**Background**

Builders of packing lines need a ceiling-hung parallel (delta) robot that picks small wrapped goods from one belt and sets them down, turned to suit, in trays on another. They buy it from a catalogue, hang it in their own frame and fit their own gripper. We expect to build 100 a year. We are a machine builder with cutting, turning, milling, sheet-metal and welding shops. Our outside suppliers include foundries, forges, extruders, plastics and rubber moulders, printers, gear cutters, heat treaters, finishers, spring makers and motion-component dealers.

**Goals**

- Serve a cylinder at least 900 mm across and 200 mm high.
- Turn the tool 90° each way about the vertical.
- Carry 3 kg at 5 g, its centre of gravity up to 50 mm below the tool face. This means 180 N downwards, 150 N sideways and 3 N m about the tool axis.
- Make 90 picks a minute over a 300 mm move.
- Repeat within 0.3 mm, and within 2° of tool angle at rest.
- Cost at most 10,000 dollars to make, without the control cabinet.

**Constraints**

- The tool face follows ISO 9409-1 on a 63 mm circle: M6 threads, a 6 mm dowel hole and a 40 mm recess. A hose of 8 mm must pass along the tool axis.
- The robot hangs by M16 screws; we supply the hole drawing to the frame's builder.
- Everything that does not move stays inside a 1,000 mm circle, so that robots can hang close together.
- Mass is at most 110 kg.
- The supply is 220 V, with 3 kW of installed motor power.
- With the drives off, the robot holds its load. One person can then free it and push the tool aside by hand.
- It works in a dry, heated packing hall and is wiped down, not hosed. No lubricant may drip on the goods.

# The design

**What 5 g asks for**

The hard case is sideways. The payload, about 2 kg of platform and half of the rods make some 5.9 kg, and 5 g on that is 290 N. The tool must also turn, and every kilogram carried to turn it costs another 49 N. So the motors stay on the ceiling and the moving parts stay light.

**Turning the tool without a motor on it**

Three arms give three translations. The turn could come from a fourth motor through a telescopic shaft. With the platform 630 mm below the shoulders, that shaft would stretch to √(630² + 450²) = 774 mm at the rim before any vertical stroke, and it needs a spline and two universal joints. A gearmotor on the platform adds mass and a flexing cable.

I use a fourth identical arm. Four arm angles then set three translations and one movement inside the platform, which turns the tool. All four drives are the same, which serves the cost aim.

**Arm and rod lengths**

My ball cups allow a rod to lean 40° sideways. A 700 mm rod would use all of that at 450 mm out. I take 805 mm, which reaches 805 × sin 40° = 517 mm. With 360 mm arms and shoulders 185 mm from the centre, the required cylinder, measured at the platform's balls, lies about 575 to 775 mm below the shoulder axes. The arms then work between 40° up and about 73° down, within limits of 40° and 90°.

**Four drives in a pinwheel**

Each motor and reducer lies along its shoulder axis. If alternate drives were mirrored, two axes would cross 185 mm from their arms, inside both motors. Pointing all four the same way round avoids this. The covers then fit a circle of about 907 mm.

In the middle of the range the rods stand 34° off plumb. Two arms share the side force, so each needs 145 / tan 34° × 0.36 = 77 N m, plus its own inertia. I estimate 120 N m there and 190 at the lower rim. A 750 W servo with a 6:1 and 5:1 planetary reducer gives 7.16 × 30 × 0.94 = 202 N m peak and 67 rated, at 3,000 / 30 = 100 rpm. The elbow then moves at 3.8 m/s. One arcminute of reducer backlash is 0.1 mm at the elbow, so I pay for the reduced-backlash grade.

**A plate that places the drives**

The mass limit allows a 20 mm steel base plate, laser-cut and then milled where the drives bolt on. A large aluminium casting would be lighter but needs a pattern and more machining.

Each drive hangs from a sand-cast A356 bracket with at least 1° of draft and stock on the faces to be milled. Its outer dowel sits in a reamed hole. The inner one, 161 mm away, sits in an 8 × 6.06 mm slot pointing at that hole, since two round holes would fight over the distance.

A polyurethane buffer stops each arm at both ends. At peak torque the lower one, 45 mm from the axis, takes 202 / 0.045 = 4.5 kN.

**Stiff arms without a laminator**

Carbon arms would be light, but they need moulds and a laminator, which we lack. I mill the arm from 7075 plate. The root is solid and 20 mm thick; beyond it lie four cells with 6 mm walls, closed by a bonded 2 mm skin. Two M4 screws keep the skin's root from peeling. The tip flares to 40 mm to carry a ball on each side.

**Rods that click on**

Each arm guides two parallel rods, 86 mm apart, which keep the platform level. A 15 × 12 mm carbon tube buckles at about π² × 100 GPa × 1,467 mm⁴ / 805² = 2.2 kN, against an estimated 500 N.

The 16 mm hardened balls sit in moulded acetal liners, cheap spares that push out. At each end a spring draws the pair together: 12.4 mm of stretch gives about 53 N, plus some 10 N of initial tension. It hooks between swivelling stirrups, so its length stays constant as the rods lean.

**A rhombus that turns the tool**

Four carriers slide on a cross, tied by four 88 mm links. When one pair goes out, the other comes in. The middle of a link always stays 44 mm from the tool axis. A toothed sector of 29.5 mm pitch radius centred there therefore rolls round a 14.5 mm pinion at a fixed distance. The ratio is 1 + 2 × 59 / 29 = 5.07, so 19.5° of link swing gives 98.8° of tool. A rack would need its own guide.

Three links fix the four carriers. The fourth is split and finds its length before its splice is tightened.

At 3 N m the teeth carry 3 / 0.0145 = 207 N; they are hobbed in 42CrMo4 and induction-hardened. One crossed-roller ring, good for 60 N m, carries the tool. The payload tilts it with 150 N × 66 mm = 10 N m.

**Keeping oil off the goods**

The reducers are sealed and the tool ring runs between two lip seals. A hood and drip tray enclose the pinion, and a felt with food-grade oil wipes it.

The covers are vacuum-formed ABS. At 400 of each a year, one simple tool per shape suits better than an injection mould. Air enters through slots in the end plate and leaves at the collar's open end.

**Leads, brakes and release**

No motor lead flexes. Three from each motor cross the plate to a central box. The gripper's hose passes a 16 mm hole in the plate and the 10 mm tool bore.

Each motor has a brake. A sunk button under the box frees all four, so one hand presses while the other holds the platform. Its 24 V comes from the cabinet.

**Assembly and service**

Each drive is built on the bench with its arm, lifted under the plate and bolted. Stops, leads and box follow, then the platform, rods and springs, and last the covers. A pin through a levelled arm sets its encoder zero. A motor comes off with only its cover removed. Sector backlash can be reset after wear.

**Check against the brief**

One change called for below is not yet in the model: it still has the weaker rail guides and fastening.

- Working cylinder 900 × 200 mm: met; the rods reach 1,030 mm across, and over the 200 mm of height the arms stay within their limits.
- Tool turn of 90° each way: met, 98.8° to the stops.
- 3 kg at 5 g: missed in the rail guides; the torque is to be tested. The estimated 190 of 202 N m at the lower rim leaves little spare. There the rail guides' static safety is only about 1.3, and the rail screws' friction is used up. Makers ask for 2 or more under such jolts, and a rail that slips could shed the load: before release the guides and their fastening must be made stronger, and the torque worked out again with their added mass.
- 50 mm centre of gravity: to be tested. The tool bearing sees 10 of its 60 N m, but the platform's tilt on its rods and springs is not proved.
- 90 picks a minute: to be tested, including motor heat.
- 0.3 mm: to be tested; backlash alone gives about 0.1 / tan 34° = 0.15 mm in the middle.
- 2° at rest: to be tested; I expect about 1° of lost motion. Under 3 N m the tool also winds up by an estimated 2° in the middle and 5° at the lower rim, unseen by the encoders. That comes of having no motor there, and it stays open: the test must show that the tool swings back within 2° once it stops, and buyers must be asked whether they need an angle held under load.
- Tool face: met in circle, threads, dowel hole, recess and rim. A 75 mm rim would pass the inner rail screws but fall 5 mm short of the standard's 80. At 80 mm it overlaps their heads by 1.6 mm, so the flange goes on after them.
- 8 mm hose: met, with a 10 mm bore.
- M16 hanging: met, four threads on a 530 mm circle. The hole drawing for the frame's builder is still to be made.
- 1,000 mm circle: met, 907 mm.
- 110 kg: met; the parts add up to about 95 kg, more than the 85 first estimated. To be weighed.
- 220 V, 3 kW: met, 4 × 750 W.
- Hold and release: provided for; to be tested.
- No drips: to be tested. The rod springs carry a film of oil and must be wiped before use. The rail guides' grease lies above the goods, outside hood and tray, so its kind and amount have to be settled first.
- Dry hall, wiped down: not shown. The blackened rod springs may rust once their oil is gone; a coating or stainless wire has to be weighed up.
- 10,000 dollars: not costed; bought parts and shop hours must be added up before release. Four equal drives, formed covers and milled arms serve it.

design.py (build123d, millimetres) builds the pieces and their assembly, and ends with product, the parts list, where each made piece names the folder of its shop programs. Its other words: bodies: what moves as one, the first standing still; joins: how the copies of a body hold; joints: a tree, each at 0 in the pose drawn; stops: copies that meet at the end of a range; loops: pins that close a linkage; couples: gears, screws, belts and cables; springs: their two ends; cables: drawn only; order: each copy with the way it comes from, and how far; show: about six seconds of the product at work; stands: false if it is held, hung or bolted down; mounted: what a wall, door or bench holds; yearly: how many are made in a year; spec: the ratings, loads, sizes and flows of such a product; drives: what moves each axis; tools: tool points with their payload; tolerances: datums, sizes and fits that matter, by piece. Part 1 of 4:

FILE: design.py
"""Four-arm parallel pick-and-place robot: four shoulder drives in a pinwheel, eight rods and a cross-slide platform that turns the tool."""

import functools
import math

from build123d import *


# ---------------------------------------------------------------- skeleton
LIMBS = (-90, 0, 90, 180)  # the way each arm points: near, right, far, left
SHOULDER_R, ARM, ROD, ROD_GAP = 185, 360, 805, 86
ARM_UP, ARM_DOWN = 40, 90  # the controller's limits from level
LEAN = 40  # of the rods sideways, which gives a working cylinder 1030 across and 240 high
ELBOW_SHUT, ELBOW_OPEN, WRIST_TURN = 22, 117, 47
LINK, BALL_OUT = 88, 22  # side of the platform's rhombus; from a pivot out to its pair of balls
RHOMB_SWING = 19.5  # of each link about 45 degrees, which takes the carriages from end to end of their rails
POSE_RAISE, POSE_RHOMB = 5, 41

# ---------------------------------------------------------------- threads and fits
PITCH = {3: 0.5, 4: 0.7, 5: 0.8, 6: 1, 8: 1.25, 10: 1.5, 12: 1.75, 16: 2}
CORE = {3: 2.5, 4: 3.3, 5: 4.2, 6: 5, 8: 6.8, 10: 8.5, 12: 10.2, 16: 14}
CLEAR = {3: 3.4, 4: 4.5, 5: 5.5, 6: 6.6, 8: 9, 10: 11}
SINK = {3: 6.8, 5: 11.3}  # countersinks for ISO 10642
POINT, RUN_ON = 140, 2.5  # drill point; pitches drilled past a blind thread
LEAD_IN, PILOT_PLAY, PRESS = 0.5, 0.03, 0.08
BEARING_PLAY = 0.01  # a bearing that is pushed on by hand has a g6 shaft and an H7 seat
CLAMP_GAP = 0.3  # left open under a bearing's cap, so that its screws bear on the rings whatever their width

# ---------------------------------------------------------------- base plate (r out along an arm, s along its shoulder axis)
PLATE_Z, PLATE_T = 70, 20  # underside over the shoulder axes
LOBE_HALF, LOBE_FROM, LOBE_TO, LOBE_R, LOBE_FRONT_R = 98, 32, 177, 38, 22
BAY_R, SLOT_R, NOSE_R, NOSE_S, NOSE_W = 163, 175, 245, -26, 40  # edge between two lobes, and the slot that the arm rises into; the nose beside it carries the lower stop
NOTCH_W, NOTCH_S, PLATE_FILLET = 14, 132, 6  # room for the collar's inner horn
HANG_AT, HANG_THREAD, HANG_DOWEL_AT, HANG_DOWEL = (240, 112), 16, (240, 70), 10  # to the cell's frame
RELIEF_L, RELIEF_W, RELIEF_DEPTH = 64, 14, 4  # over the reducer's flange
WELL_W, WELL_L, WELL_Y, WELL_R = 100, 88, -6, 10  # for board and battery
SPOT_D, SPOT_DEPTH = 15, 9  # counterbores of the bracket screws
DOWEL_SLOT_L, DOWEL_SLOT_PLAY = 8, 0.06  # a bracket's outer dowel places it, in a reamed hole; the inner one only clocks it, in a slot that points at that hole
DOWEL_FLANK_BAND = 0.025  # each flank of the slot lies within this of its place, either way
HOSE_AT, HOSE_HOLE = (104, -22), 16  # for the gripper's hose and lead, which come with the gripper
EARTH_AT, ROOF_EARTH_AT, FLOOR_EARTH_AT, LUG_L, LUG_T, LOCK_WASHER_T = (36, 47), (-6, -34), (30, 32.5), 14, 0.8, 0.5  # plate, box and well floor each have their own

# ---------------------------------------------------------------- an arm's stops
# Each stands 2 degrees past the controller's limit and is polyurethane of 90 Shore A. An arm at full speed brings 19 J with its rotor, the platform and 3 kg, which squeeze the upper stop by a third
# and the lower by a quarter; a motor that drives on at peak torque squeezes them to a half, and metal meets only at three quarters
BUFFER_D, BUFFER_H, BUFFER_THREAD, BUFFER_THREAD_L, BUFFER_SLOPE = 30, 20, 8, 12, 44  # the upper stop stands square to the arm's back, 78 from the shoulder axis
STOP_S = (NOSE_S + NOSE_W / 2 + LOBE_FROM) / 2  # in the middle of the slot, where the buffer has 4 on each side to bulge
STOP_L, STOP_FOOT_T, STOP_T, STOP_SEAT, STOP_FILLET, STOP_SCREW_X = 58, 18, 15, 31, 6, (-24, -48)  # its block, on top of the plate
BUMPER_D, BUMPER_H, BUMPER_X, BUMPER_Z = 40, 30, 27.5, 45  # the lower stop hangs under the plate's nose and looks inward; its seat, from the shoulder axis
BLOCK_T, BLOCK_H, BLOCK_THREAD, BLOCK_SCREW_GAP = 30, PLATE_Z - BUMPER_Z + BUMPER_D / 2, 10, 22  # its block, as wide as the nose
TAIL_L, TAIL_W, TAIL_ROOT, TAIL_TURN, TAIL_FILLET = 66, 12, 40, 188, 11  # the arm's tail tapers from the hub; its face is radial, so far round from the elbow
HEEL_FROM, HEEL_TOE, HEEL_BACK, HEEL_H = 25, 8, 38, 42  # a heel stands out of its free side and meets the lower stop, which hangs beside the blade's way
ZERO_R, ZERO_D = 70, 6  # with the arm level, a setting pin goes through arm and end plate into the bracket, and the encoder's zero is stored

# ---------------------------------------------------------------- drive
OUTPUT_S = 20  # the reducer's output face from the arm's middle plane
OUTPUT_D, OUTPUT_PCD, OUTPUT_RECESS, OUTPUT_DOWEL = 80, 63, 40, 6  # size 110 flange reducer, ISO 9409-1-63
PILOT_D, PILOT_Z, COLLAR_D, COLLAR_Z, COLLAR_T, COLLAR_PCD = 110, 7, 145, 29, 8, 135  # its housing
GEARCASE_D, GEARCASE_END, REDUCER_L, RING_D, ORBIT = 120, 92, 104, (100, 96), 30
SUN_D, PLANET_W, PLANET_Z, MAIN_BEARING_Z = (20, 24), (14, 20), (73, 29), (15, 53)  # first and second stage
STAGE_RATIO = tuple(1 + ring / sun for ring, sun in zip(RING_D, SUN_D))
RATIO = STAGE_RATIO[0] * STAGE_RATIO[1]
INPUT_D, INPUT_END, CLAMP_D, CLAMP_SLIT = 30, 125, 48, 1.5  # a slit hub grips the motor's plain shaft
CLAMP_X, CLAMP_SEAT, CLAMP_Z, ACCESS_THREAD = 15.5, 7, 117, 12  # its screw, and the plug over it
MOTOR_SIDE, MOTOR_PILOT, MOTOR_PCD, MOTOR_SHAFT, MOTOR_SHAFT_L = 80, 70, 90, 19, 35  # 80 frame servo
MOTOR_FLANGE_T, MOTOR_CASE_L, MOTOR_L = 8, 140, 165
MOTOR_NM, MOTOR_PEAK_NM, MOTOR_RPM, EFFICIENCY = 2.39, 7.16, 3000, 0.94
ADAPTER_D, ADAPTER_L, ADAPTER_CLOCK, ADAPTER_LEAD_IN = 110, 26, 22.5, 0.3
SEAL_CORD, SEAL_D, SEAL_DEPTH = 1.5, 74.2, 1.2  # an O-ring in each face of the adapter, squeezed by a fifth
CAP_SPOT, CAP_SPOT_DEPTH = 11, 7  # counterbore of an M6 cap screw
BRACKET_T, BRACKET_HALF, BRACKET_R, BRACKET_CHIN = 12, 87, 79, -13
RIB_T, RIB_H, RIB_SCREW_Z, RIB_DOWEL_Z, SEAT_D = 13, 64, (20, 52), 36, 147
RIB_X = BRACKET_HALF - RIB_T / 2
CAST_STOCK, CAST_DRAFT, CAST_FILLET, CAST_SKIN = 2, 1.5, 3, 2  # the cast back stands CAST_SKIN over the reducer's seat
COLLAR_S = OUTPUT_S + COLLAR_Z
BRACKET_S = COLLAR_S - BRACKET_T
ADAPTER_S = OUTPUT_S + REDUCER_L
MOTOR_S = ADAPTER_S + ADAPTER_L

# ---------------------------------------------------------------- covers
MOUTH_S, WAIST_S, BELLY_S = 34, 88, 277
WAIST_R, BELLY_R, FLARE_R, NECK_R = 95, 119, 190, 305
BELLY_Z, CREASE_Z, TOP_Z = 11, 69, 122  # over the shoulder axis
WALL, COLLAR_SLOPE, TOP_EDGE_R, HORN_S, COVER_GAP, SEAM, RIM_LAND = 3, 42, 8, 146, 1, 0.5, 0.4
TUB_DRAFT = 1.5  # the upright walls lean out by this many degrees to leave the tool
RIM_OUT = (CREASE_Z - BELLY_Z) * math.tan(math.radians(TUB_DRAFT))
CUP_S, CUP_Z, CUP_RIM_D, CUP_RIM_T, GLUE_GAP = 82, (-1, 39), 14, 1, 0.1
CUP_D, CUP_BORE, CUP_L, CUP_FLOOR = 12, 10, (8.1, 9.3), 2  # the lower and the upper cup reach from the bracket to the tub's skin, which their rims hold
HANGER_AT, HANGER_W, HANGER_Z, HANGER_SCREW_R, HANGER_TAIL = (50, 130), 14, (38, 64), 72, 8  # two hangers tie the tub's nose to the collar's frame
END_T, END_HOLE, END_PLAY, END_SCREW_R, END_SCREW_AT = 3, 112, 0.6, 62, (45, 135, 270)
INLET_R, INLET_W, INLET_FROM, INLET_SWEEP = 88, 11, 19, 9  # cooling air comes in through two slots in the end plate
DOT_S, DOT_Z, DOT_HOLE = (188, 297), 79, 4  # the collar's screws
SHEET, SHEET_R, FRAME_T, FRAME_R = 2, 2, 3, 3  # gland plate and collar frame: thickness and bend radius
FRAME_FROM, FRAME_INSET, TAB_W, TAB_ROOT, TAB_TAIL = 152, 37, 12, 12, 6
WINDOW_W, WINDOW_L, WINDOW_S, FRAME_SCREW_X, FRAME_SCREW_S = 96, 126, 262, 42, 164
GLAND_S, GLAND_HALF, GLAND_TOP_HALF, GLAND_KNEE_Z, GLAND_TOP_Z = 181, 52, 34, 99, 117  # the air leaves on both sides of it
GLAND_Z, GLAND_HOLE, GLAND_SLOT, GLAND_X = 108, 12, 8, (-22, 0, 22)  # each lead is laid in from above and held by a slit grommet

# ---------------------------------------------------------------- upper arm
HUB_D, TIP_D, BACK_R, UNDER_R = 80, 20, 850, 480
BLADE_T, HEAD_W, FLARE_FROM, FLARE_TO = 20, 40, 150, 348
INSERT_HEAD, INSERT_SPOT, INSERT_HEAD_T, INSERT_PILOT_L, INSERT_BORE, INSERT_FLOOR = 46, 46.4, 2, 5, 32, 3
DOWEL_DEPTH, DOWEL_L = 9, 16  # driven home in the arm, the dowel stops 2 short of the floor of the reducer's hole
CELLS, CELL_WALL, CELL_FLOOR, CELL_R = ((84, 140), (146, 195), (201, 245), (251, 290)), 6, 3, 5.5  # the blade is solid at its root and hollow between its ribs
LID_FROM, LID_TO, LID_T = 42, 340, 2  # a bonded skin closes it to a box, and laps 42 onto the root
BOND_LINE, LAND_D, SKIN_SCREWS = 0.2, 8, ((52, -10), (52, 34))  # glass beads in the epoxy keep the line; two screws on lands of its height keep the root from peeling

# ---------------------------------------------------------------- ball joints and rods
BALL_D, BALL_FLAT, NECK_D, COVE_R, STUD_D, STUD_BASE_L, STUD_FLATS = 16, 5, 6, 2, 12, 7, 10
STUD_THREAD, STUD_THREAD_L, STUD_RELIEF_D, STUD_RELIEF_L, STUD_RELIEF_R = 8, 12, 6.2, 2.5, 0.75
STUD_L = (ROD_GAP - HEAD_W) / 2
SOCKET_D, SEAT_BALL_D, STEM_D, STEM_CORE = 24, 19, 4, 2  # the spring keeps a liner seated; a worn one is pushed out by its hollow stem
SLEEVE_D, SLEEVE_END, SCOOP_FROM, SCOOP_ANGLE, SCOOP_R = 18, 60, 15, 28, 8
TUBE_D, TUBE_BORE = 15, 12
SPIGOT_L, SPIGOT_BORE, SPIGOT_BORE_L = 26, 8, 34
TUBE_END_GAP = 0.5  # both fittings are bonded lying on the two balls and the flat face of one jig, which sets the length to 0.05 and clocks the cups; the tube stops short of the shoulders
TUBE_L = ROD - 2 * (SLEEVE_END + TUBE_END_GAP)
LINER_PLAY, LINER_FLANGE_D, LINER_FLANGE_T, LINER_TOP = 0.02, 21, 0.8, 2.5
FINGER_W, FINGER_LIP, FINGER_BACK, FINGER_DRAFT, SLIT_W, SLIT_DEPTH = 10, 2, 9.1, 1, 1.2, 2  # two fingers click over the ball with 20 to 35 N; along the rod the wall is solid
PEG_X, PEG_D, PEG_L, PEG_HOLE, EAR_W = 11.6, 2, 2, 2.2, 2.8  # a peg keeps the liner from turning
ANCHOR_X, ANCHOR_FLATS, FLAT_L, FLAT_END_R = 42, 16, 6, 3
ANCHOR_OUT, ANCHOR_W, ANCHOR_T, ANCHOR_PLAY = 18, 11, 2, 0.3  # two plates and a pin make a stirrup, which swivels as the rods lean
BUSH_BORE, BUSH_D, BUSH_L, BUSH_RIM_D, BUSH_RIM_T = 6, 7, 2.4, 11, 0.5  # each plate turns on a dry-running flanged bush
ANCHOR_GAP = SLEEVE_D + 2 * ANCHOR_PLAY
SWIVEL_D, SWIVEL_L = BUSH_BORE - 0.05, (ANCHOR_GAP - ANCHOR_FLATS) / 2 + ANCHOR_T + BUSH_RIM_T + 0.1  # the brass shoulder in the bush
SWIVEL_HEAD_D, SWIVEL_HEAD_T, SWIVEL_KEY, SWIVEL_KEY_DEPTH = 8, 2.5, 3, 2
SWIVEL_THREAD, SWIVEL_THREAD_L, SWIVEL_RELIEF_D, SWIVEL_RELIEF_L = 4, 7.5, 3, 1.2
PIN_D, PIN_END_D, PIN_HOLE, PIN_GROOVE_D, PIN_GROOVE_W, RIVET_D, RIVET_T = 5, 3, 3.2, 4, 2, 4.5, 0.8
SPRING_D, SPRING_WIRE, SPRING_COILS = 12, 1.6, 14  # a spring at each end of a pair keeps the cups on their balls: 53 N and about 10 N of initial tension
HOOK_D = SPRING_D - SPRING_WIRE
SPRING_FREE_L = SPRING_COILS * SPRING_WIRE + 2 * HOOK_D  # both lengths go from wire centre to wire centre: 41.6 and 54 inside the hooks
SPRING_L = ROD_GAP - 2 * ANCHOR_OUT + PIN_GROOVE_D + SPRING_WIRE

# ---------------------------------------------------------------- platform (z from the ball centres)
CROSS_L, CROSS_TIP_W, CROSS_WAIST, CROSS_FILLET, CROSS_TIP_R, CROSS_CHAMFER = 218, 24, 30, 16, 3, 2.5
CROSS_Z, CROSS_T, GROOVE_DEPTH, GROOVE_R = -35, 9.5, 2.5, 0.5  # a groove locates each rail; its corners are as round as the rail's chamfers allow
GROOVE_PLAY = 0.15  # a rail is screwed tight with its datum side against one wall, on the side of its carrier's lip; the other wall stands clear
POCKET_FROM, POCKET_FLOOR, POCKET_RIM, POCKET_R = 58, 2, 2.5, 2.5  # pockets beside the rails; each arm is solid at its root, where the rail twists it
RAIL_W, RAIL_H, RAIL_PITCH, RAIL_THREAD, RAIL_THREAD_L = 15, 10, 40, 5, 7  # MGN15 rail, tapped from below; its screws are of class 10.9, each at 6 N m
RAIL_FROM, RAIL_END = 9, 35  # its inner end from the tool's axis, and the first hole from that end, whose screw goes in before the flange, which overlaps its head
RAIL_SCREW_R = (RAIL_FROM + RAIL_END, RAIL_FROM + RAIL_END + RAIL_PITCH)
CARRIAGE_L, CARRIAGE_W, CARRIAGE_H, GUIDE_H, CARRIAGE_HOLES = 58.8, 32, 12, 16, 25  # MGN15H: C0 9.1 kN, 73 N m in roll, 58 in pitch and yaw
RAIL_Z = CROSS_Z + CROSS_T - GROOVE_DEPTH
FOOT_Z = RAIL_Z + GUIDE_H
PIVOT_MIN, PIVOT_MAX = (LINK * math.sin(math.radians(45 + way * RHOMB_SWING)) for way in (-1, 1))
FOOT_T, FOOT_FROM, FOOT_TO, CARRIER_R = 4.5, -16.5, 29, 2
DATUM_W, DATUM_H, BEAK_W = 2.5, 3, 10  # a lip locates the carrier on its carriage's datum side; its beak stops on the tool shaft before the carriage's cap can
BAR_FROM, BAR_TOP, WEB_FROM, WEB_W, WEB_TOP, WEB_FILLET = 15.5, 7, -14, 12, 5, 3
LINK_END_D, LINK_W, LINK_T, LINK_FILLET = 17, 8, 5, 8
LINK_LIP_D, SHIM_D, SHIM_T, SLEEVE, SPACER_L = 11.5, 10, 0.5, (5.1, 8), 3  # the lips of two links face each other between their bearings, so neither can come off
PIVOT_BEARING = (5, 7.6, 13, 4)  # 695: bore, inner ring, outside, width
PIVOT_HEAD_D, PIVOT_HEAD_T, PIVOT_FLATS = 10, 2.5, 8
PIVOT_PILOT_L, PIVOT_SEAT_L, PIVOT_THREAD, PIVOT_STEM_L, PIVOT_THREAD_L = 5, 7, 4, 10, 8.5  # the pin stands in a reamed seat; its thread only draws it down
LINK_SEAT_D = PIVOT_BEARING[2] - 0.014  # the middle of N7, which grips the outer ring
PIVOT_STACK = SHIM_T + 2 * PIVOT_BEARING[3] + SPACER_L
# Three links fix the four carriers. The fourth is in two halves, which find their own length at mid-stroke, by up to 0.4 either way, before their splice is screwed tight
SPLIT_LINK, SPLIT_GAP, SPLICE_L, SPLICE_T, SPLICE_SCREW_X = 1, 1, 36, 3, (5, 14)
# The middle of a link stays half a link from the tool's axis, so a toothed sector about that point rolls round the pinion at a fixed distance.
# Half a turn of the tool leaves 2.4 mm of slide before each stop. The teeth lie in the plane of their link's bearings, and are induction-hardened
MODULE, TEETH, PRESSURE, BACKLASH, FACE_W, PINION_W = 1, 29, 20, 0.02, 6, 7
SECTOR_LINK, SECTOR_CIRCLE, SECTOR_TEETH = 2, round(LINK / MODULE) - TEETH, 17  # the link that carries it; the teeth of its whole circle, and those that it has
TOOL_RATIO = -1 - 2 * SECTOR_CIRCLE / TEETH  # turns of the tool to one of that link
SECTOR_LINK_W, SECTOR_LUG_L, SECTOR_LUG_T, SECTOR_RIB, SECTOR_SCREW_GAP = 10, 38, 5, 10, 28  # the sector's lug slides under the link in its screws' holes, which sets the backlash to 0.04
SECTOR_Z = WEB_TOP + SHIM_T  # the lug's seat
MESH_Z = SECTOR_Z + PIVOT_BEARING[3] / 2
GEAR_Z = MESH_Z - PINION_W / 2
# A hood and a drip tray close round the pinion but for the sector's way; a felt in the hood, soaked in food-grade gear oil, wipes and oils the teeth
HOOD_D, HOOD_BORE, HOOD_ROOF, HOOD_WINDOW, HOOD_EAR_W, HOOD_EAR_T, HOSE_WAY, OIL_HOLE = 45, 33, 1.5, 65, 10, 4, 12, 3
FELT_D, FELT_T, FELT_END, FELT_R, FELT_PRESS = 41, 10, -2, 3, 0.3
POST_R, POST_SLEEVE, POST_L, TRAY_T, TRAY_SLOT = 34, (4.3, 8), 25, 2, 16
TRAY_Z = CROSS_Z + CROSS_T + POST_L
HOOD_TURN = LIMBS[SECTOR_LINK] + 45
TOOL_BEARING = (40, 43.5, 51, 5)  # one preloaded crossed-roller ring, good for 60 N m of tilt
TOOL_SHOULDER_D, LIP_D, TOOL_SEAL_W = 42, 48, 3  # the shoulders of its two rings; a lip seal between them on each side keeps its grease in for life
SHAFT_D, SHAFT_BORE, SHAFT_PILOT, SHAFT_PCD, SHAFT_DOWEL = 15, 10, 18, 30, 3  # the gripper's hose goes down the bore
SHAFT_FILLET, UNDERCUT_R, UNDERCUT_DEPTH = 1.5, 0.5, 0.2  # at both ends of the neck, and where the journal meets its shoulder
RETAINER_D, RETAINER_T, RETAINER_PCD = 72, 4, 62
FLANGE_D, FLANGE_T, FLANGE_Z, FLANGE_PCD, FLANGE_RECESS, FLANGE_RECESS_DEPTH, FLANGE_DOWEL = 80, 10, -50, 63, 40, 6, 6  # ISO 9409-1-63
RETAINER_Z = CROSS_Z - CLAMP_GAP - RETAINER_T
TOOL_BEARING_Z = RETAINER_Z + TOOL_SEAL_W
TOOL_SEAT_L = TOOL_BEARING_Z + TOOL_BEARING[3] - CROSS_Z
FLANGE_NECK_L, JOURNAL_L = TOOL_BEARING_Z - FLANGE_Z - FLANGE_T, TOOL_BEARING[3] - CLAMP_GAP

# ---------------------------------------------------------------- connector box and leads
BOX_TURN = 45  # of box, well and floor, so that each side looks at one drive's leads
BOX_SIDE, BOX_H, BOX_R, BOX_WALL, BOX_ROOF, BOX_INNER_R, BOX_SCREW_XY = 130, 26, 14, 6, 3, 24, 56
PORT_S, PORT_Z, PORT_IN, PORT_THREAD, PORT_PITCH = (30, 0, -30), 12, 8, 16, 1.5  # power, brake and encoder of each drive
PLUG_SEAT, PLUG_D, PLUG_L = 5, (18, 15, 15), (58, 45, 45)  # their moulded M12 plugs
TRUNK_AT, TRUNK_D, TRUNK_HOLE, TRUNK_IN = ((22, 14), (-22, 14)), 32, 32.4, 19  # power and signal socket
BUTTON_AT, BUTTON_D, BUTTON_HOLE, BUTTON_IN = (-40, 22), 12, 12.2, 14  # under the robot, where one hand reaches it while the other holds the platform
FLOOR_SIDE, FLOOR_R, FLOOR_T = 128, 10, 3
BOARD_L, BOARD_W, BOARD_T, BOARD_R, BOARD_AT, BOARD_HOLES, BOARD_HOLE = 84, 50, 1.6, 3, (0, -20), (74, 40), 3.2
STANDOFF_D, STANDOFF_L = 4.2, 8
BATTERY, BATTERY_AT, BATTERY_SCREW_X = (58, 18, 16), (9, 17), 35
LEAD_D, LEAD_X, LEAD_Z = (6.5, 6, 6), (-18, 0, 18), (92, 124, 153)  # power, brake, encoder; where they leave the motor
OUTLET_D, OUTLET_L = 14, 14


def cos(degrees):
    return math.cos(math.radians(degrees))


def sin(degrees):
    return math.sin(math.radians(degrees))


def tan(degrees):
    return math.tan(math.radians(degrees))


def polar(r, degrees):
    return r * cos(degrees), r * sin(degrees)


def turned_by(point, degrees):
    return point[0] * cos(degrees) - point[1] * sin(degrees), point[0] * sin(degrees) + point[1] * cos(degrees)


def ring_of(pcd, count, start=0):
    return [polar(pcd / 2, start + 360 * k / count) for k in range(count)]


def round_limbs(points):
    return [turned_by(p, a) for a in LIMBS for p in points]


def at_height(points, z):
    return [(x, y, z) for x, y in points]


# ---------------------------------------------------------------- hole patterns
OUTPUT_DOWEL_AT, *OUTPUT_SCREWS = ring_of(OUTPUT_PCD, 8, 180)
FLANGE_DOWEL_AT, *FLANGE_HOLES = ring_of(FLANGE_PCD, 8)
SHAFT_DOWEL_AT, SHAFT_SCREWS = polar(SHAFT_PCD / 2, 0), ring_of(SHAFT_PCD, 6, 30)
COLLAR_SCREWS = ring_of(COLLAR_PCD, 8, 22.5)
ADAPTER_SCREWS = ring_of(MOTOR_PCD, 4, ADAPTER_CLOCK)
MOTOR_SCREWS = ring_of(MOTOR_PCD, 4, 45)
RETAINER_SCREWS = ring_of(RETAINER_PCD, 8, 22.5)
END_SCREWS = [polar(END_SCREW_R, a) for a in END_SCREW_AT]
BRACKET_SCREWS = [(SHOULDER_R + way * RIB_X, BRACKET_S + z) for way in (-1, 1) for z in RIB_SCREW_Z]
BRACKET_DOWELS = [(SHOULDER_R + way * RIB_X, BRACKET_S + RIB_DOWEL_Z) for way in (-1, 1)]
DOWEL_SLOT_AT, DOWEL_HOLE_AT = BRACKET_DOWELS
DOWEL_SLOT_W = OUTPUT_DOWEL + DOWEL_SLOT_PLAY
DOWEL_SLOT_FLANKS = round_limbs([(DOWEL_SLOT_AT[0], DOWEL_SLOT_AT[1] + way * DOWEL_SLOT_W / 2) for way in (-1, 1)])
FRAME_SCREWS = [(way * FRAME_SCREW_X, FRAME_SCREW_S) for way in (-1, 1)]
HANGER_SCREWS = [(x, BELLY_S + y) for x, y in (polar(HANGER_SCREW_R, a) for a in HANGER_AT)]
STOP_SCREWS = [(SHOULDER_R + x, STOP_S) for x in STOP_SCREW_X]
BLOCK_SCREWS = [(BLOCK_T / 2, way * BLOCK_SCREW_GAP / 2) for way in (-1, 1)]
BLOCK_THREADS = [(SHOULDER_R + BUMPER_X + x, NOSE_S + s) for x, s in BLOCK_SCREWS]
HANG_DOWELS = [turned_by(HANG_DOWEL_AT, a) for a in LIMBS[::2]]
BOX_SCREWS = round_limbs([(BOX_SCREW_XY, BOX_SCREW_XY)])
*BOX_THREADS, EARTH_THREAD = [turned_by(p, BOX_TURN) for p in (*BOX_SCREWS, EARTH_AT)]
BOARD_SCREWS = [(i * BOARD_HOLES[0] / 2, j * BOARD_HOLES[1] / 2) for i in (-1, 1) for j in (-1, 1)]
STANDOFFS = [(BOARD_AT[0] + x, BOARD_AT[1] + y) for x, y in BOARD_SCREWS]
BATTERY_SCREWS = [(BATTERY_AT[0] + way * BATTERY_SCREW_X, BATTERY_AT[1]) for way in (-1, 1)]
CARRIAGE_SCREWS = round_limbs([(CARRIAGE_HOLES / 2, CARRIAGE_HOLES / 2)])
RAIL_SCREWS = round_limbs([(r, 0) for r in RAIL_SCREW_R])
SPLICE_SCREWS = [(way * x, 0) for way in (-1, 1) for x in SPLICE_SCREW_X]
SECTOR_SCREWS = [(0, way * SECTOR_SCREW_GAP / 2) for way in (-1, 1)]
POSTS = ring_of(2 * POST_R, 2, 90)
POST_THREADS = [turned_by(p, HOOD_TURN) for p in POSTS]
OIL_AT = (-(HOOD_BORE + FELT_D) / 4, 0)
TAP_DEPTH = {"rib": 16, "stud": 14, "bumper": 14, "skin": 10, "motor": 14, "earth": 9}  # blind threads

UP = (Align.CENTER, Align.CENTER, Align.MIN)
DOWN = (Align.CENTER, Align.CENTER, Align.MAX)
FLIP = Rot(180, 0, 0)


# ---------------------------------------------------------------- features
def half_section(points):
    """The face of a turned shape, from its (radius, height) corners."""
    with BuildSketch(Plane.XZ) as section:
        with BuildLine():
            Polyline(*points, close=True)
        make_face()
    return section.sketch


def turned(points):
    with BuildPart() as shape:
        revolve(half_section(points), Axis.Z)
    return shape.part


def ring(bore, outside, low, high):
    return turned([(bore / 2, low), (outside / 2, low), (outside / 2, high), (bore / 2, high)])


def drilled(d, depth):
    """A blind hole that ends in the drill's point, from z = 0 down."""
    return turned([(0, 0), (d / 2, 0), (d / 2, -depth), (0, -depth - d / 2 / tan(POINT / 2))])


def tapped(d, depth):
    """A blind thread with the core drill's run-on, from z = 0 down."""
    r, floor = CORE[d] / 2, depth + RUN_ON * PITCH[d]
    return turned([(0, 0), (d / 2, 0), (d / 2, -depth), (r, -depth), (r, -floor), (0, -floor - r / tan(POINT / 2))])


def lead_in(d):
    """The chamfer at the mouth of a bore, from z = 0 down."""
    return turned([(0, 0), (d / 2 + LEAD_IN, 0), (d / 2, -LEAD_IN), (0, -LEAD_IN)])


def rounded_polygon(corners):
    """A face from its (x, y, radius) corners."""
    with BuildSketch() as shape:
        with BuildLine():
            Polyline(*[c[:2] for c in corners], close=True)
        make_face()
        for x, y, r in corners:
            if r:
                fillet(shape.vertices().sort_by_distance((x, y, 0))[0], r)
    return shape.sketch


def facing(point, way):
    """A place whose +Z looks along way."""
    return Location(Plane(point, z_dir=way))


# ---------------------------------------------------------------- base
def plate_outline():
    inner, outer, near, far = SHOULDER_R - LOBE_HALF, SHOULDER_R + LOBE_HALF, NOSE_S + NOSE_W / 2, NOSE_S - NOSE_W / 2
    quarter = [(BAY_R, far, 2 * PLATE_FILLET), (NOSE_R, far, PLATE_FILLET), (NOSE_R, near, PLATE_FILLET), (SLOT_R, near, PLATE_FILLET), (SLOT_R, LOBE_FROM, PLATE_FILLET), (outer, LOBE_FROM, LOBE_FRONT_R),
               (outer, LOBE_TO, LOBE_R), (inner, LOBE_TO, LOBE_R), (inner, NOTCH_S, PLATE_FILLET), (inner - NOTCH_W, NOTCH_S, PLATE_FILLET), (inner - NOTCH_W, BAY_R, PLATE_FILLET)]
    return rounded_polygon([(*turned_by(c, a), c[2]) for a in LIMBS for c in quarter])


def well_outline():
    with BuildSketch() as well, Locations(turned_by((0, WELL_Y), BOX_TURN)):
        RectangleRounded(WELL_W, WELL_L, WELL_R, rotation=BOX_TURN)
    return well.sketch


def dowel_slot(limb):
    with BuildSketch() as slot, Locations(turned_by(DOWEL_SLOT_AT, limb)):
        SlotOverall(DOWEL_SLOT_L, DOWEL_SLOT_W, rotation=limb)
    return slot.sketch


PLATE_THREADS = {HANG_THREAD: round_limbs([HANG_AT]), BLOCK_THREAD: round_limbs(BLOCK_THREADS), 8: round_limbs(STOP_SCREWS), 5: BOX_THREADS + round_limbs([(SHOULDER_R + x, s) for x, s in FRAME_SCREWS])}


def make_base_plate():
    with BuildPart() as plate:
        extrude(plate_outline(), PLATE_T, dir=(0, 0, 1))
        extrude(well_outline(), PLATE_T, dir=(0, 0, 1), mode=Mode.SUBTRACT)
        for a in LIMBS:
            extrude(dowel_slot(a), PLATE_T, dir=(0, 0, 1), mode=Mode.SUBTRACT)
        with BuildSketch():
            for a in LIMBS:
                with Locations(turned_by((SHOULDER_R, COLLAR_S + COLLAR_T / 2), a)):
                    SlotOverall(RELIEF_L, RELIEF_W, rotation=a)
        extrude(amount=RELIEF_DEPTH, mode=Mode.SUBTRACT)
        with Locations(*at_height(round_limbs(BRACKET_SCREWS), PLATE_T)):
            CounterBoreHole(CLEAR[8] / 2, SPOT_D / 2, SPOT_DEPTH)
        for d, places in ((OUTPUT_DOWEL, round_limbs([DOWEL_HOLE_AT])), (HANG_DOWEL, HANG_DOWELS), (HOSE_HOLE, [HOSE_AT]), *PLATE_THREADS.items()):
            with Locations(*places):
                Hole(d / 2)
        with Locations((*EARTH_THREAD, PLATE_T)):
            add(tapped(4, TAP_DEPTH["earth"]), mode=Mode.SUBTRACT)
    return plate.part


BUFFER_SEAT = facing((*polar(STOP_SEAT / 2, BUFFER_SLOPE), 0), (*polar(1, BUFFER_SLOPE - 90), 0))


def stop_outline():
    """x outward from over the shoulder axis, y up from the plate."""
    lip = Vector(polar(STOP_SEAT, BUFFER_SLOPE))
    crest = lip + Vector(polar(STOP_T, BUFFER_SLOPE + 90))
    knee = crest.X - (crest.Y - STOP_FOOT_T) / tan(BUFFER_SLOPE)
    return rounded_polygon([(-STOP_L, 0, 0), (0, 0, 0), (lip.X, lip.Y, 1), (crest.X, crest.Y, STOP_FILLET), (knee, STOP_FOOT_T, STOP_FILLET), (-STOP_L, STOP_FOOT_T, 1)])


def make_stop_block():
    with BuildPart() as block:
        extrude(stop_outline(), BUFFER_D / 2, both=True)
        with Locations(*[facing((x, 0, 0), (0, 1, 0)) for x in STOP_SCREW_X]):
            Hole(CLEAR[8] / 2)
        with Locations(BUFFER_SEAT):
            Hole(BUFFER_THREAD / 2, 2 * STOP_T)
    return block.part


BUMPER_SEAT = facing((0, 0, BUMPER_Z - PLATE_Z), (-1, 0, 0))


def make_bumper_block():
    """x outward from the bumper's seat; it hangs from z = 0."""
    with BuildPart() as block:
        Box(BLOCK_T, NOSE_W, BLOCK_H, align=(Align.MIN, Align.CENTER, Align.MAX))
        with Locations(*BLOCK_SCREWS):
            Hole(CLEAR[BLOCK_THREAD] / 2)
        with Locations(BUMPER_SEAT):
            add(tapped(BUFFER_THREAD, TAP_DEPTH["bumper"]), mode=Mode.SUBTRACT)
    return block.part


@functools.cache
def bracket_casting():
    """The bracket as it leaves the sand, with stock on its front, top, sides and bore."""
    half, top, back = BRACKET_HALF + 2 * CAST_STOCK, PLATE_Z + 2 * CAST_STOCK, BRACKET_T + CAST_SKIN
    rib = BRACKET_HALF - RIB_T
    with BuildPart() as casting:
        with BuildSketch(Plane.XY.offset(-CAST_STOCK)) as wall:
            Circle(BRACKET_R)
            split(bisect_by=Plane.XZ)
            with Locations((0, (top + BRACKET_CHIN - CAST_FILLET) / 2)):
                RectangleRounded(2 * half, top - BRACKET_CHIN + CAST_FILLET, CAST_FILLET)
            fillet([v for v in wall.vertices() if abs(math.hypot(v.X, v.Y) - BRACKET_R) < 0.01], CAST_FILLET)
        extrude(amount=back + CAST_STOCK, taper=CAST_DRAFT)
        with Locations((0, 0, -CAST_STOCK)):
            Cone(PILOT_D / 2 - 1.5 * CAST_STOCK, PILOT_D / 2 - CAST_STOCK, back + CAST_STOCK, align=UP, mode=Mode.SUBTRACT)
        side, head = half - CAST_STOCK / 4, top - CAST_STOCK / 4
        with BuildSketch(Plane.XY.offset(back)), Locations(*[(way * (rib + side) / 2, (head + BRACKET_CHIN) / 2) for way in (-1, 1)]):
            RectangleRounded(side - rib, head - BRACKET_CHIN, CAST_FILLET)
        extrude(amount=RIB_H - back, taper=1)
        with BuildSketch(Plane.XZ.offset(-PLATE_Z)):
            for way in (-1, 1):
                with Locations((way * (rib - CAST_FILLET / 2 + 0.5), back + CAST_FILLET / 2)):
                    Rectangle(CAST_FILLET + 1, CAST_FILLET)
                with Locations((way * (rib - CAST_FILLET), back + CAST_FILLET)):
                    Circle(CAST_FILLET, mode=Mode.SUBTRACT)
        extrude(amount=PLATE_Z - BRACKET_CHIN - CAST_FILLET)
    return casting.part


def make_drive_bracket():
    with BuildPart() as bracket:
        add(bracket_casting())
        with Locations((0, PLATE_Z, 0)):
            Box(2 * BRACKET_HALF, 2 * COLLAR_D, 2 * RIB_H, align=(Align.CENTER, Align.MAX, Align.MIN), mode=Mode.INTERSECT)
        with Locations((0, 0, BRACKET_T)):
            Cylinder(SEAT_D / 2, RIB_H, align=UP, mode=Mode.SUBTRACT)
            Hole(PILOT_D / 2)
            add(lead_in(PILOT_D), mode=Mode.SUBTRACT)
        for d, places in ((5, COLLAR_SCREWS), (4, END_SCREWS), (ZERO_D, [(-ZERO_R, 0)])):
            with Locations(*places):
                Cylinder(d / 2, BRACKET_T, align=UP, mode=Mode.SUBTRACT)
        for way in (-1, 1):
            with Locations(*[facing((way * RIB_X, PLATE_Z, z), (0, 1, 0)) for z in RIB_SCREW_Z]):
                add(tapped(8, TAP_DEPTH["rib"]), mode=Mode.SUBTRACT)
            with Locations(facing((way * RIB_X, PLATE_Z, RIB_DOWEL_Z), (0, 1, 0))):
                add(drilled(OUTPUT_DOWEL, DOWEL_DEPTH), mode=Mode.SUBTRACT)
            with Locations(*[facing((way * BRACKET_HALF, y, CUP_S - BRACKET_S), (way, 0, 0)) for y in CUP_Z]):
                Cylinder(5 / 2, RIB_T, align=DOWN, mode=Mode.SUBTRACT)
    return bracket.part


def make_motor_adapter():
    bore, rim, floor = MOTOR_PILOT / 2, ADAPTER_D / 2, ADAPTER_L - SEAL_DEPTH
    with BuildPart() as adapter:
        revolve(half_section([(bore, SEAL_DEPTH), (SEAL_D / 2, SEAL_DEPTH), (SEAL_D / 2, 0), (rim - 1, 0), (rim, 1), (rim, ADAPTER_L - 1), (rim - 1, ADAPTER_L),
                              (SEAL_D / 2, ADAPTER_L), (SEAL_D / 2, floor), (bore + ADAPTER_LEAD_IN, floor), (bore, floor - ADAPTER_LEAD_IN)]), Axis.Z)
        with Locations(*at_height(ADAPTER_SCREWS, ADAPTER_L)):
            CounterBoreHole(CLEAR[6] / 2, CAP_SPOT / 2, CAP_SPOT_DEPTH)
        with Locations(*at_height(MOTOR_SCREWS, ADAPTER_L)):
            add(tapped(6, TAP_DEPTH["motor"]), mode=Mode.SUBTRACT)
        with Locations(facing((-CLAMP_X, 0, CLAMP_Z - REDUCER_L), (0, -1, 0))):  # a key reaches the input hub's screw from below, with only the tub off
            Cylinder(ACCESS_THREAD / 2, rim, align=UP, mode=Mode.SUBTRACT)
    return adapter.part


# ---------------------------------------------------------------- covers (x out along the arm, y along the shoulder axis, z up from it)
SWELL_R = ((BELLY_S - WAIST_S) ** 2 + (BELLY_R - WAIST_R) ** 2) / (2 * (BELLY_R - WAIST_R)) - NECK_R
SWELL = math.degrees(math.asin((BELLY_S - WAIST_S) / (NECK_R + SWELL_R)))


def mouth_half(inset, s):
    return WAIST_R + FLARE_R - math.sqrt((FLARE_R + inset) ** 2 - (WAIST_S - s) ** 2)


def cover_plan(inset, start=MOUTH_S, whole=True):
    """The cover from above: flare, waist, swell and dome, four arcs that run into each other."""
    mouth, waist, belly, tip = (mouth_half(inset, start), start), (WAIST_R - inset, WAIST_S), (BELLY_R - inset, BELLY_S), (0, BELLY_S + BELLY_R - inset)
    turn = (WAIST_R + NECK_R - (NECK_R + inset) * cos(SWELL), WAIST_S + (NECK_R + inset) * sin(SWELL))
    with BuildSketch() as plan:
        with BuildLine():
            RadiusArc(mouth, waist, FLARE_R + inset)
            RadiusArc(waist, turn, NECK_R + inset)
            RadiusArc(turn, belly, inset - SWELL_R)
            RadiusArc(belly, tip, inset - BELLY_R)
            if whole:
                mirror(about=Plane.YZ)
                Line((-mouth[0], start), mouth)
            else:
                Polyline(tip, (0, start), mouth)
        make_face()
    return plan.face()


def tub_body(wall, start=MOUTH_S, top=CREASE_Z - SEAM):
    """All that lies a wall's thickness inside the tub's skin."""
    with BuildPart() as body:
        revolve(Pos(0, 0, BELLY_Z) * cover_plan(wall, start, whole=False), Axis((0, 0, BELLY_Z), (0, 1, 0)), 180)
        loft([Pos(0, 0, z) * cover_plan(wall - (z - BELLY_Z) * tan(TUB_DRAFT), start) for z in (BELLY_Z, top)], ruled=True)
    return body.part


def make_cover_tub():
    with BuildPart() as tub:
        add(tub_body(0))
        add(tub_body(WALL, MOUTH_S - 1, CREASE_Z + 1), mode=Mode.SUBTRACT)
        with BuildSketch(Plane.YZ), Locations(*[(CUP_S, z) for z in CUP_Z]):
            Circle(CUP_D / 2 + GLUE_GAP)
        extrude(amount=BELLY_R, both=True, mode=Mode.SUBTRACT)
    return tub.part


def collar_inset(z, wall=0):
    return (z - CREASE_Z) / tan(COLLAR_SLOPE) + wall / sin(COLLAR_SLOPE) - RIM_OUT


def collar_body(wall, start=MOUTH_S, foot=CREASE_Z):
    """All that lies a wall's thickness inside the collar's skin, before its inner end is cut away."""
    with BuildPart() as body:
        loft([Pos(0, 0, z) * cover_plan(collar_inset(z, wall), start) for z in (foot, TOP_Z - wall)], ruled=True)
        fillet(body.faces().sort_by(Axis.Z)[-1].edges().sort_by(Axis.Y)[1:], TOP_EDGE_R - wall)
    return body.part


def collar_stations():
    """Where the five screws sit round the collar: a point of the plan and the way it looks there."""
    lean = math.degrees(math.asin((BELLY_S - DOT_S[0]) / SWELL_R))
    turn = math.degrees(math.asin((DOT_S[1] - BELLY_S) / (BELLY_R - collar_inset(DOT_Z))))
    side = [(BELLY_R - SWELL_R * (1 - cos(lean)), DOT_S[0], -lean), (BELLY_R * cos(turn), BELLY_S + BELLY_R * sin(turn), turn)]
    return side + [(0, BELLY_S + BELLY_R, 90)] + [(-x, y, 180 - a) for x, y, a in side[::-1]]


def collar_screw_places():
    return [Pos(x, y, DOT_Z) * Rot(0, 0, a) * Pos(-collar_inset(DOT_Z), 0, 0) * Rot(0, COLLAR_SLOPE, 0) for x, y, a in collar_stations()]


def collar_cutaway():
    """The room for the base plate's lobe."""
    with BuildSketch() as room:
        with Locations((0, LOBE_TO + COVER_GAP)):
            RectangleRounded(2 * (LOBE_HALF + COVER_GAP), LOBE_TO, LOBE_R + COVER_GAP, align=(Align.CENTER, Align.MAX))
    return room.sketch

def make_cover_collar():
    with BuildPart() as collar:
        add(collar_body(0))
        add(collar_body(WALL, MOUTH_S - 1, CREASE_Z - 1), mode=Mode.SUBTRACT)
        extrude(cover_plan(RIM_LAND - RIM_OUT), 2 * TOP_Z, dir=(0, 0, 1), mode=Mode.INTERSECT)
        extrude(collar_cutaway(), 2 * TOP_Z, dir=(0, 0, 1), mode=Mode.SUBTRACT)
        split(bisect_by=Plane.XZ.offset(-HORN_S), keep=Keep.BOTTOM)
        with Locations(*collar_screw_places()):
            Hole(DOT_HOLE / 2, 2 * WALL)
    return collar.part


def end_plate_outline():
    r = mouth_half(WALL, MOUTH_S + END_T) - END_PLAY
    with BuildSketch() as outline:
        with BuildLine():
            CenterArc((0, BELLY_Z), r, 180, 180)
            Polyline((r, BELLY_Z), (r + RIM_OUT, CREASE_Z), (-r - RIM_OUT, CREASE_Z), (-r, BELLY_Z))
        make_face()
        fillet(outline.vertices().group_by(Axis.Y)[-1], END_T)
    return outline.sketch


def air_inlets():
    with BuildSketch() as inlets:
        for start in (180 + INLET_FROM, -INLET_FROM - INLET_SWEEP):
            with BuildLine(mode=Mode.PRIVATE) as middle:
                CenterArc((0, BELLY_Z), INLET_R, start, INLET_SWEEP)
            SlotArc(middle.edge(), INLET_W)
    return inlets.sketch


def make_cover_end_plate():
    with BuildPart() as plate:
        extrude(end_plate_outline(), END_T, dir=(0, 0, 1))
        extrude(air_inlets(), END_T, dir=(0, 0, 1), mode=Mode.SUBTRACT)
        for d, places in ((END_HOLE, [(0, 0)]), (CLEAR[4], END_SCREWS), (ZERO_D + 2, [(-ZERO_R, 0)])):
            with Locations(*places):
                Hole(d / 2)
    return plate.part


def make_screw_cup(length=CUP_L[1]):
    with BuildPart() as cup:
        Cylinder(CUP_D / 2, length, align=UP)
        chamfer(cup.edges().group_by(Axis.Z)[0], LEAD_IN)
        with Locations((0, 0, length)):
            Cylinder(CUP_RIM_D / 2, CUP_RIM_T, align=UP)
        with Locations((0, 0, length + CUP_RIM_T)):
            CounterBoreHole(CLEAR[5] / 2, CUP_BORE / 2, length + CUP_RIM_T - CUP_FLOOR)
    return cup.part


def make_short_screw_cup():
    return make_screw_cup(CUP_L[0])


FRAME_Z = PLATE_Z + PLATE_T
TAB_SAG = 0.15  # a flat tab meets the collar's round inside with its edges
TAB_KNEE = collar_inset(FRAME_Z + FRAME_T, WALL + TAB_SAG) + (FRAME_R + FRAME_T) * tan(COLLAR_SLOPE / 2)  # inset at which a tab's bend begins
TAB_SCREW = (TAB_KNEE - collar_inset(DOT_Z)) * cos(COLLAR_SLOPE) + (FRAME_Z - FRAME_R - DOT_Z) * sin(COLLAR_SLOPE)  # from the bend's end to the screw


def frame_plan():
    with BuildSketch() as plan:
        add(cover_plan(FRAME_INSET))
        Rectangle(4 * BELLY_R, 2 * FRAME_FROM, mode=Mode.SUBTRACT)
        fillet(plan.vertices().group_by(Axis.Y)[0], FRAME_R)
        with Locations((0, WINDOW_S)):
            RectangleRounded(WINDOW_W, WINDOW_L, WINDOW_W / 4, mode=Mode.SUBTRACT)
        for d, places in ((CLEAR[5], FRAME_SCREWS), (CLEAR[4], HANGER_SCREWS)):
            with Locations(*places):
                Circle(d / 2, mode=Mode.SUBTRACT)
    return plan.sketch


def frame_tab():
    """One tab, its bend beginning at x = 0."""
    with BuildPart() as tab:
        with BuildSketch(Plane.YZ), Locations((0, FRAME_T / 2)):
            Rectangle(TAB_W, FRAME_T)
        root = tab.pending_faces[0]
        extrude(amount=-TAB_ROOT)
        revolve(root, Axis((0, 0, -FRAME_R), (0, 1, 0)), COLLAR_SLOPE)
        with Locations(Pos(0, 0, -FRAME_R) * Rot(0, COLLAR_SLOPE, 0) * Pos(0, 0, FRAME_R)):
            Box(TAB_SCREW + TAB_TAIL, TAB_W, FRAME_T, align=(Align.MIN, Align.CENTER, Align.MIN))
            with Locations((TAB_SCREW, 0, 0)):
                Hole(3 / 2, 2 * FRAME_T)
    return tab.part


def make_collar_frame():
    with BuildPart() as frame:
        extrude(frame_plan(), FRAME_T, dir=(0, 0, 1))
        with Locations(*[Pos(x, y, 0) * Rot(0, 0, a) * Pos(-TAB_KNEE, 0, 0) for x, y, a in collar_stations()]):
            add(frame_tab())
    return frame.part


def hanger_corners():
    """Along the hanger's outer face, outward from the dome's axis and down from the frame: tip, shoulder, knee, foot."""
    foot, knee = (Vector(math.sqrt((BELLY_R - WALL + (z - BELLY_Z) * tan(TUB_DRAFT)) ** 2 - (HANGER_W / 2) ** 2), z - FRAME_Z) for z in HANGER_Z)
    return Vector(HANGER_SCREW_R - HANGER_TAIL, 0), Vector(knee.X + knee.Y / tan(COLLAR_SLOPE), 0), knee, foot


def make_tub_hanger():
    tip, shoulder, knee, foot = hanger_corners()
    with BuildPart() as hanger:
        with BuildSketch(Plane.XZ):
            with BuildLine():
                FilletPolyline(tip, shoulder, knee, foot, radius=FRAME_R + FRAME_T)
                offset(amount=FRAME_T, side=Side.RIGHT)
            make_face()
        extrude(amount=HANGER_W / 2, both=True)
        with Locations((HANGER_SCREW_R, 0, 0)):
            Hole(4 / 2, 2 * FRAME_T)
    return hanger.part


def make_gland_plate():
    floor = FRAME_Z + FRAME_T
    with BuildPart() as plate:
        with BuildSketch(Plane.YZ) as angle:
            with BuildLine():
                Polyline((FRAME_FROM, 0), (GLAND_S + SHEET, 0), (GLAND_S + SHEET, GLAND_TOP_Z - floor), (GLAND_S, GLAND_TOP_Z - floor), (GLAND_S, SHEET), (FRAME_FROM, SHEET), close=True)
            make_face()
            fillet(angle.vertices().sort_by_distance((GLAND_S, SHEET, 0))[0], SHEET_R)
            fillet(angle.vertices().sort_by_distance((GLAND_S + SHEET, 0, 0))[0], SHEET_R + SHEET)
        extrude(amount=GLAND_HALF, both=True)
        with BuildSketch(Plane.XZ.offset(-GLAND_S)):
            for way in (-1, 1):
                Polygon(*[(way * GLAND_HALF, GLAND_KNEE_Z - floor), (way * GLAND_HALF, GLAND_TOP_Z - floor), (way * GLAND_TOP_HALF, GLAND_TOP_Z - floor)][::way], align=None)
            with Locations(*[(x, GLAND_Z - floor) for x in GLAND_X]):
                Circle(GLAND_HOLE / 2)
                Rectangle(GLAND_SLOT, GLAND_TOP_Z - GLAND_Z, align=(Align.CENTER, Align.MIN))
        extrude(amount=-SHEET, mode=Mode.SUBTRACT)
        with Locations(*FRAME_SCREWS):
            Hole(CLEAR[5] / 2)
    return plate.part


# ---------------------------------------------------------------- upper arm (x to the elbow, y up, z = 0 its middle plane, the reducer at -z)
def arm_outline():
    """Hub and tip, joined by an arched back and a hollow underside."""
    hub, tip = HUB_D / 2, TIP_D / 2
    ends = []
    for radius, way in ((BACK_R, -1), (UNDER_R, 1)):
        a, b = radius + way * hub, radius + way * tip
        x = (a * a - b * b + ARM * ARM) / (2 * ARM)
        y = -math.sqrt(a * a - x * x)
        ends.append(((way * hub * x / a, way * hub * y / a), (ARM + way * tip * (x - ARM) / b, way * tip * y / b)))
    back, under = ends
    with BuildSketch() as outline:
        with BuildLine():
            RadiusArc(*back, BACK_R)
            ThreePointArc(back[1], (ARM + tip, 0), under[1])
            RadiusArc(*under, UNDER_R)
            ThreePointArc(under[0], (-hub, 0), back[0])
        make_face()
    return outline.sketch


BLADE_Z = BLADE_T - HEAD_W / 2  # the free face of the blade
FLARE_RADIUS = ((FLARE_TO - FLARE_FROM) ** 2 + (HEAD_W - BLADE_T) ** 2) / (2 * (HEAD_W - BLADE_T))


def on_tail(corners):
    """A face from corners that are measured along the tail's face and back from it."""
    return rounded_polygon([(*turned_by(c, TAIL_TURN), c[2]) for c in corners])


def tailed_outline():
    with BuildSketch() as outline:
        add(arm_outline())
        add(on_tail([(0, 0, 0), (TAIL_L, 0, 1), (TAIL_L, TAIL_W, 1), (0, TAIL_ROOT, 0)]))
        fillet([v for v in outline.vertices() if v.X < -HUB_D / 8 and abs(math.hypot(v.X, v.Y) - HUB_D / 2) < 0.01], TAIL_FILLET)
    return outline.sketch


def heel_outline():
    """The end of the tail, clear of the hub's insert and screws."""
    back = TAIL_ROOT - (TAIL_ROOT - TAIL_W) * HEEL_BACK / TAIL_L
    return on_tail([(HEEL_FROM, 0, 1), (TAIL_L, 0, 1), (TAIL_L, TAIL_W, 1), (HEEL_BACK, back, 1), (HEEL_FROM, HEEL_TOE, 1)])


def strip(start, end):
    with BuildSketch() as band, Locations(((start + end) / 2, 0)):
        Rectangle(end - start, 2 * HUB_D)
    return band.sketch


def arm_cells():
    """Each cell's outline, and the height of its floor under the flare."""
    inside, cells = offset(arm_outline(), -CELL_WALL), []
    for start, end in CELLS:
        with BuildSketch() as cell:
            add(inside)
            add(strip(start, end), mode=Mode.INTERSECT)
            fillet(cell.vertices(), CELL_R)
        cells.append((cell.sketch, BLADE_Z + FLARE_RADIUS - math.sqrt(FLARE_RADIUS ** 2 - max(start - FLARE_FROM, 0) ** 2) - CELL_FLOOR))
    return cells


def make_upper_arm():
    with BuildPart() as arm:
        extrude(Pos(0, 0, -HEAD_W / 2) * tailed_outline(), HEAD_W, dir=(0, 0, 1))
        with BuildSketch(Plane.XZ):
            with BuildLine():
                RadiusArc((FLARE_FROM, BLADE_Z), (FLARE_TO, HEAD_W / 2), -FLARE_RADIUS)
                Polyline((FLARE_TO, HEAD_W / 2), (ARM + TIP_D, HEAD_W / 2), (ARM + TIP_D, HEAD_W), (-HUB_D, HEAD_W), (-HUB_D, BLADE_Z), (FLARE_FROM, BLADE_Z))
            make_face()
        extrude(amount=HUB_D, both=True, mode=Mode.SUBTRACT)
        extrude(Pos(0, 0, BLADE_Z) * heel_outline(), HEEL_H, dir=(0, 0, 1))
        extrude(Pos(0, 0, -HEAD_W / 2) * strip(LID_FROM - GLUE_GAP, LID_TO + GLUE_GAP), LID_T + BOND_LINE, dir=(0, 0, 1), mode=Mode.SUBTRACT)
        with Locations(*at_height(SKIN_SCREWS, LID_T - HEAD_W / 2)):
            Cylinder(LAND_D / 2, BOND_LINE, align=UP)
            with Locations(FLIP):
                add(tapped(4, TAP_DEPTH["skin"]), mode=Mode.SUBTRACT)
        for cell, floor in arm_cells():
            extrude(Pos(0, 0, floor) * cell, HEAD_W, dir=(0, 0, -1), mode=Mode.SUBTRACT)
        with Locations((0, 0, BLADE_Z)):
            CounterBoreHole(OUTPUT_RECESS / 2, INSERT_SPOT / 2, INSERT_HEAD_T)
            with Locations(*OUTPUT_SCREWS):
                CounterBoreHole(CLEAR[6] / 2, CAP_SPOT / 2, CAP_SPOT_DEPTH)
            with Locations((ZERO_R, 0)):
                Hole(ZERO_D / 2)
        with Locations((0, 0, BLADE_Z - INSERT_HEAD_T)):
            add(lead_in(OUTPUT_RECESS), mode=Mode.SUBTRACT)
        with Locations(Pos(*OUTPUT_DOWEL_AT, -HEAD_W / 2) * FLIP):
            add(drilled(OUTPUT_DOWEL, DOWEL_DEPTH), mode=Mode.SUBTRACT)
        with Locations(Pos(ARM, 0, HEAD_W / 2), Pos(ARM, 0, -HEAD_W / 2) * FLIP):
            add(tapped(STUD_THREAD, TAP_DEPTH["stud"]), mode=Mode.SUBTRACT)
    return arm.part


def make_arm_skin():
    with BuildPart() as skin:
        with BuildSketch():
            add(arm_outline())
            add(strip(LID_FROM, LID_TO), mode=Mode.INTERSECT)
        extrude(amount=LID_T, dir=(0, 0, 1))
        for d, places in ((ZERO_D + 1, [(ZERO_R, 0)]), (CLEAR[4], SKIN_SCREWS)):
            with Locations(*places):
                Hole(d / 2)
    return skin.part


def make_hub_insert():
    seat, pilot, end = (OUTPUT_RECESS + PRESS) / 2, (OUTPUT_RECESS - PILOT_PLAY) / 2, -BLADE_T - INSERT_PILOT_L
    with BuildPart() as insert:
        revolve(half_section([(0, 0), (INSERT_HEAD / 2, 0), (INSERT_HEAD / 2, -INSERT_HEAD_T), (seat, -INSERT_HEAD_T), (seat, 1 - BLADE_T), (pilot, 0.5 - BLADE_T),
                              (pilot, end + LEAD_IN), (pilot - LEAD_IN, end), (INSERT_BORE / 2, end), (INSERT_BORE / 2, -INSERT_FLOOR), (0, -INSERT_FLOOR)]), Axis.Z)
    return insert.part


# ---------------------------------------------------------------- ball joints and rods
COVE = Vector(NECK_D / 2 + COVE_R, STUD_L - math.sqrt((BALL_D / 2 + COVE_R) ** 2 - (NECK_D / 2 + COVE_R) ** 2))  # centre of the neck's radius
CONE_FOOT = Vector(STUD_D / 2, STUD_BASE_L)
CONE_TOP = COVE + (CONE_FOOT - COVE).normalized().rotate(Axis.Z, -math.degrees(math.acos(COVE_R / (CONE_FOOT - COVE).length))) * COVE_R
BALL_FOOT = COVE + (Vector(0, STUD_L) - COVE).normalized() * COVE_R
BALL_TOP = STUD_L + math.sqrt(BALL_D ** 2 - BALL_FLAT ** 2) / 2


def make_ball_stud():
    r = STUD_THREAD / 2
    with BuildPart() as stud:
        with BuildSketch(Plane.XZ) as section:
            with BuildLine():
                Polyline((BALL_FLAT / 2, BALL_TOP), (0, BALL_TOP), (0, -STUD_THREAD_L), (r - 1, -STUD_THREAD_L), (r, 1 - STUD_THREAD_L), (r, -STUD_RELIEF_L), (STUD_RELIEF_D / 2, -STUD_RELIEF_L),
                         (STUD_RELIEF_D / 2, 0), (STUD_D / 2, 0), CONE_FOOT, CONE_TOP)
                RadiusArc(CONE_TOP, BALL_FOOT, COVE_R)
                ThreePointArc(BALL_FOOT, (BALL_D / 2, STUD_L), (BALL_FLAT / 2, BALL_TOP))
            make_face()
            fillet([section.vertices().sort_by_distance((STUD_RELIEF_D / 2, z, 0))[0] for z in (0, -STUD_RELIEF_L)], STUD_RELIEF_R)
        revolve(axis=Axis.Z)
        with Locations(*[(way * (STUD_FLATS + STUD_D) / 2, 0, 0) for way in (-1, 1)]):
            Box(STUD_D, STUD_D, CONE_TOP.Y, align=UP, mode=Mode.SUBTRACT)
    return stud.part


SLEEVE_FROM = math.sqrt(SOCKET_D ** 2 - SLEEVE_D ** 2) / 2
SPIGOT_D = TUBE_BORE - 2 * GLUE_GAP
FITTING_END = SLEEVE_END + SPIGOT_L
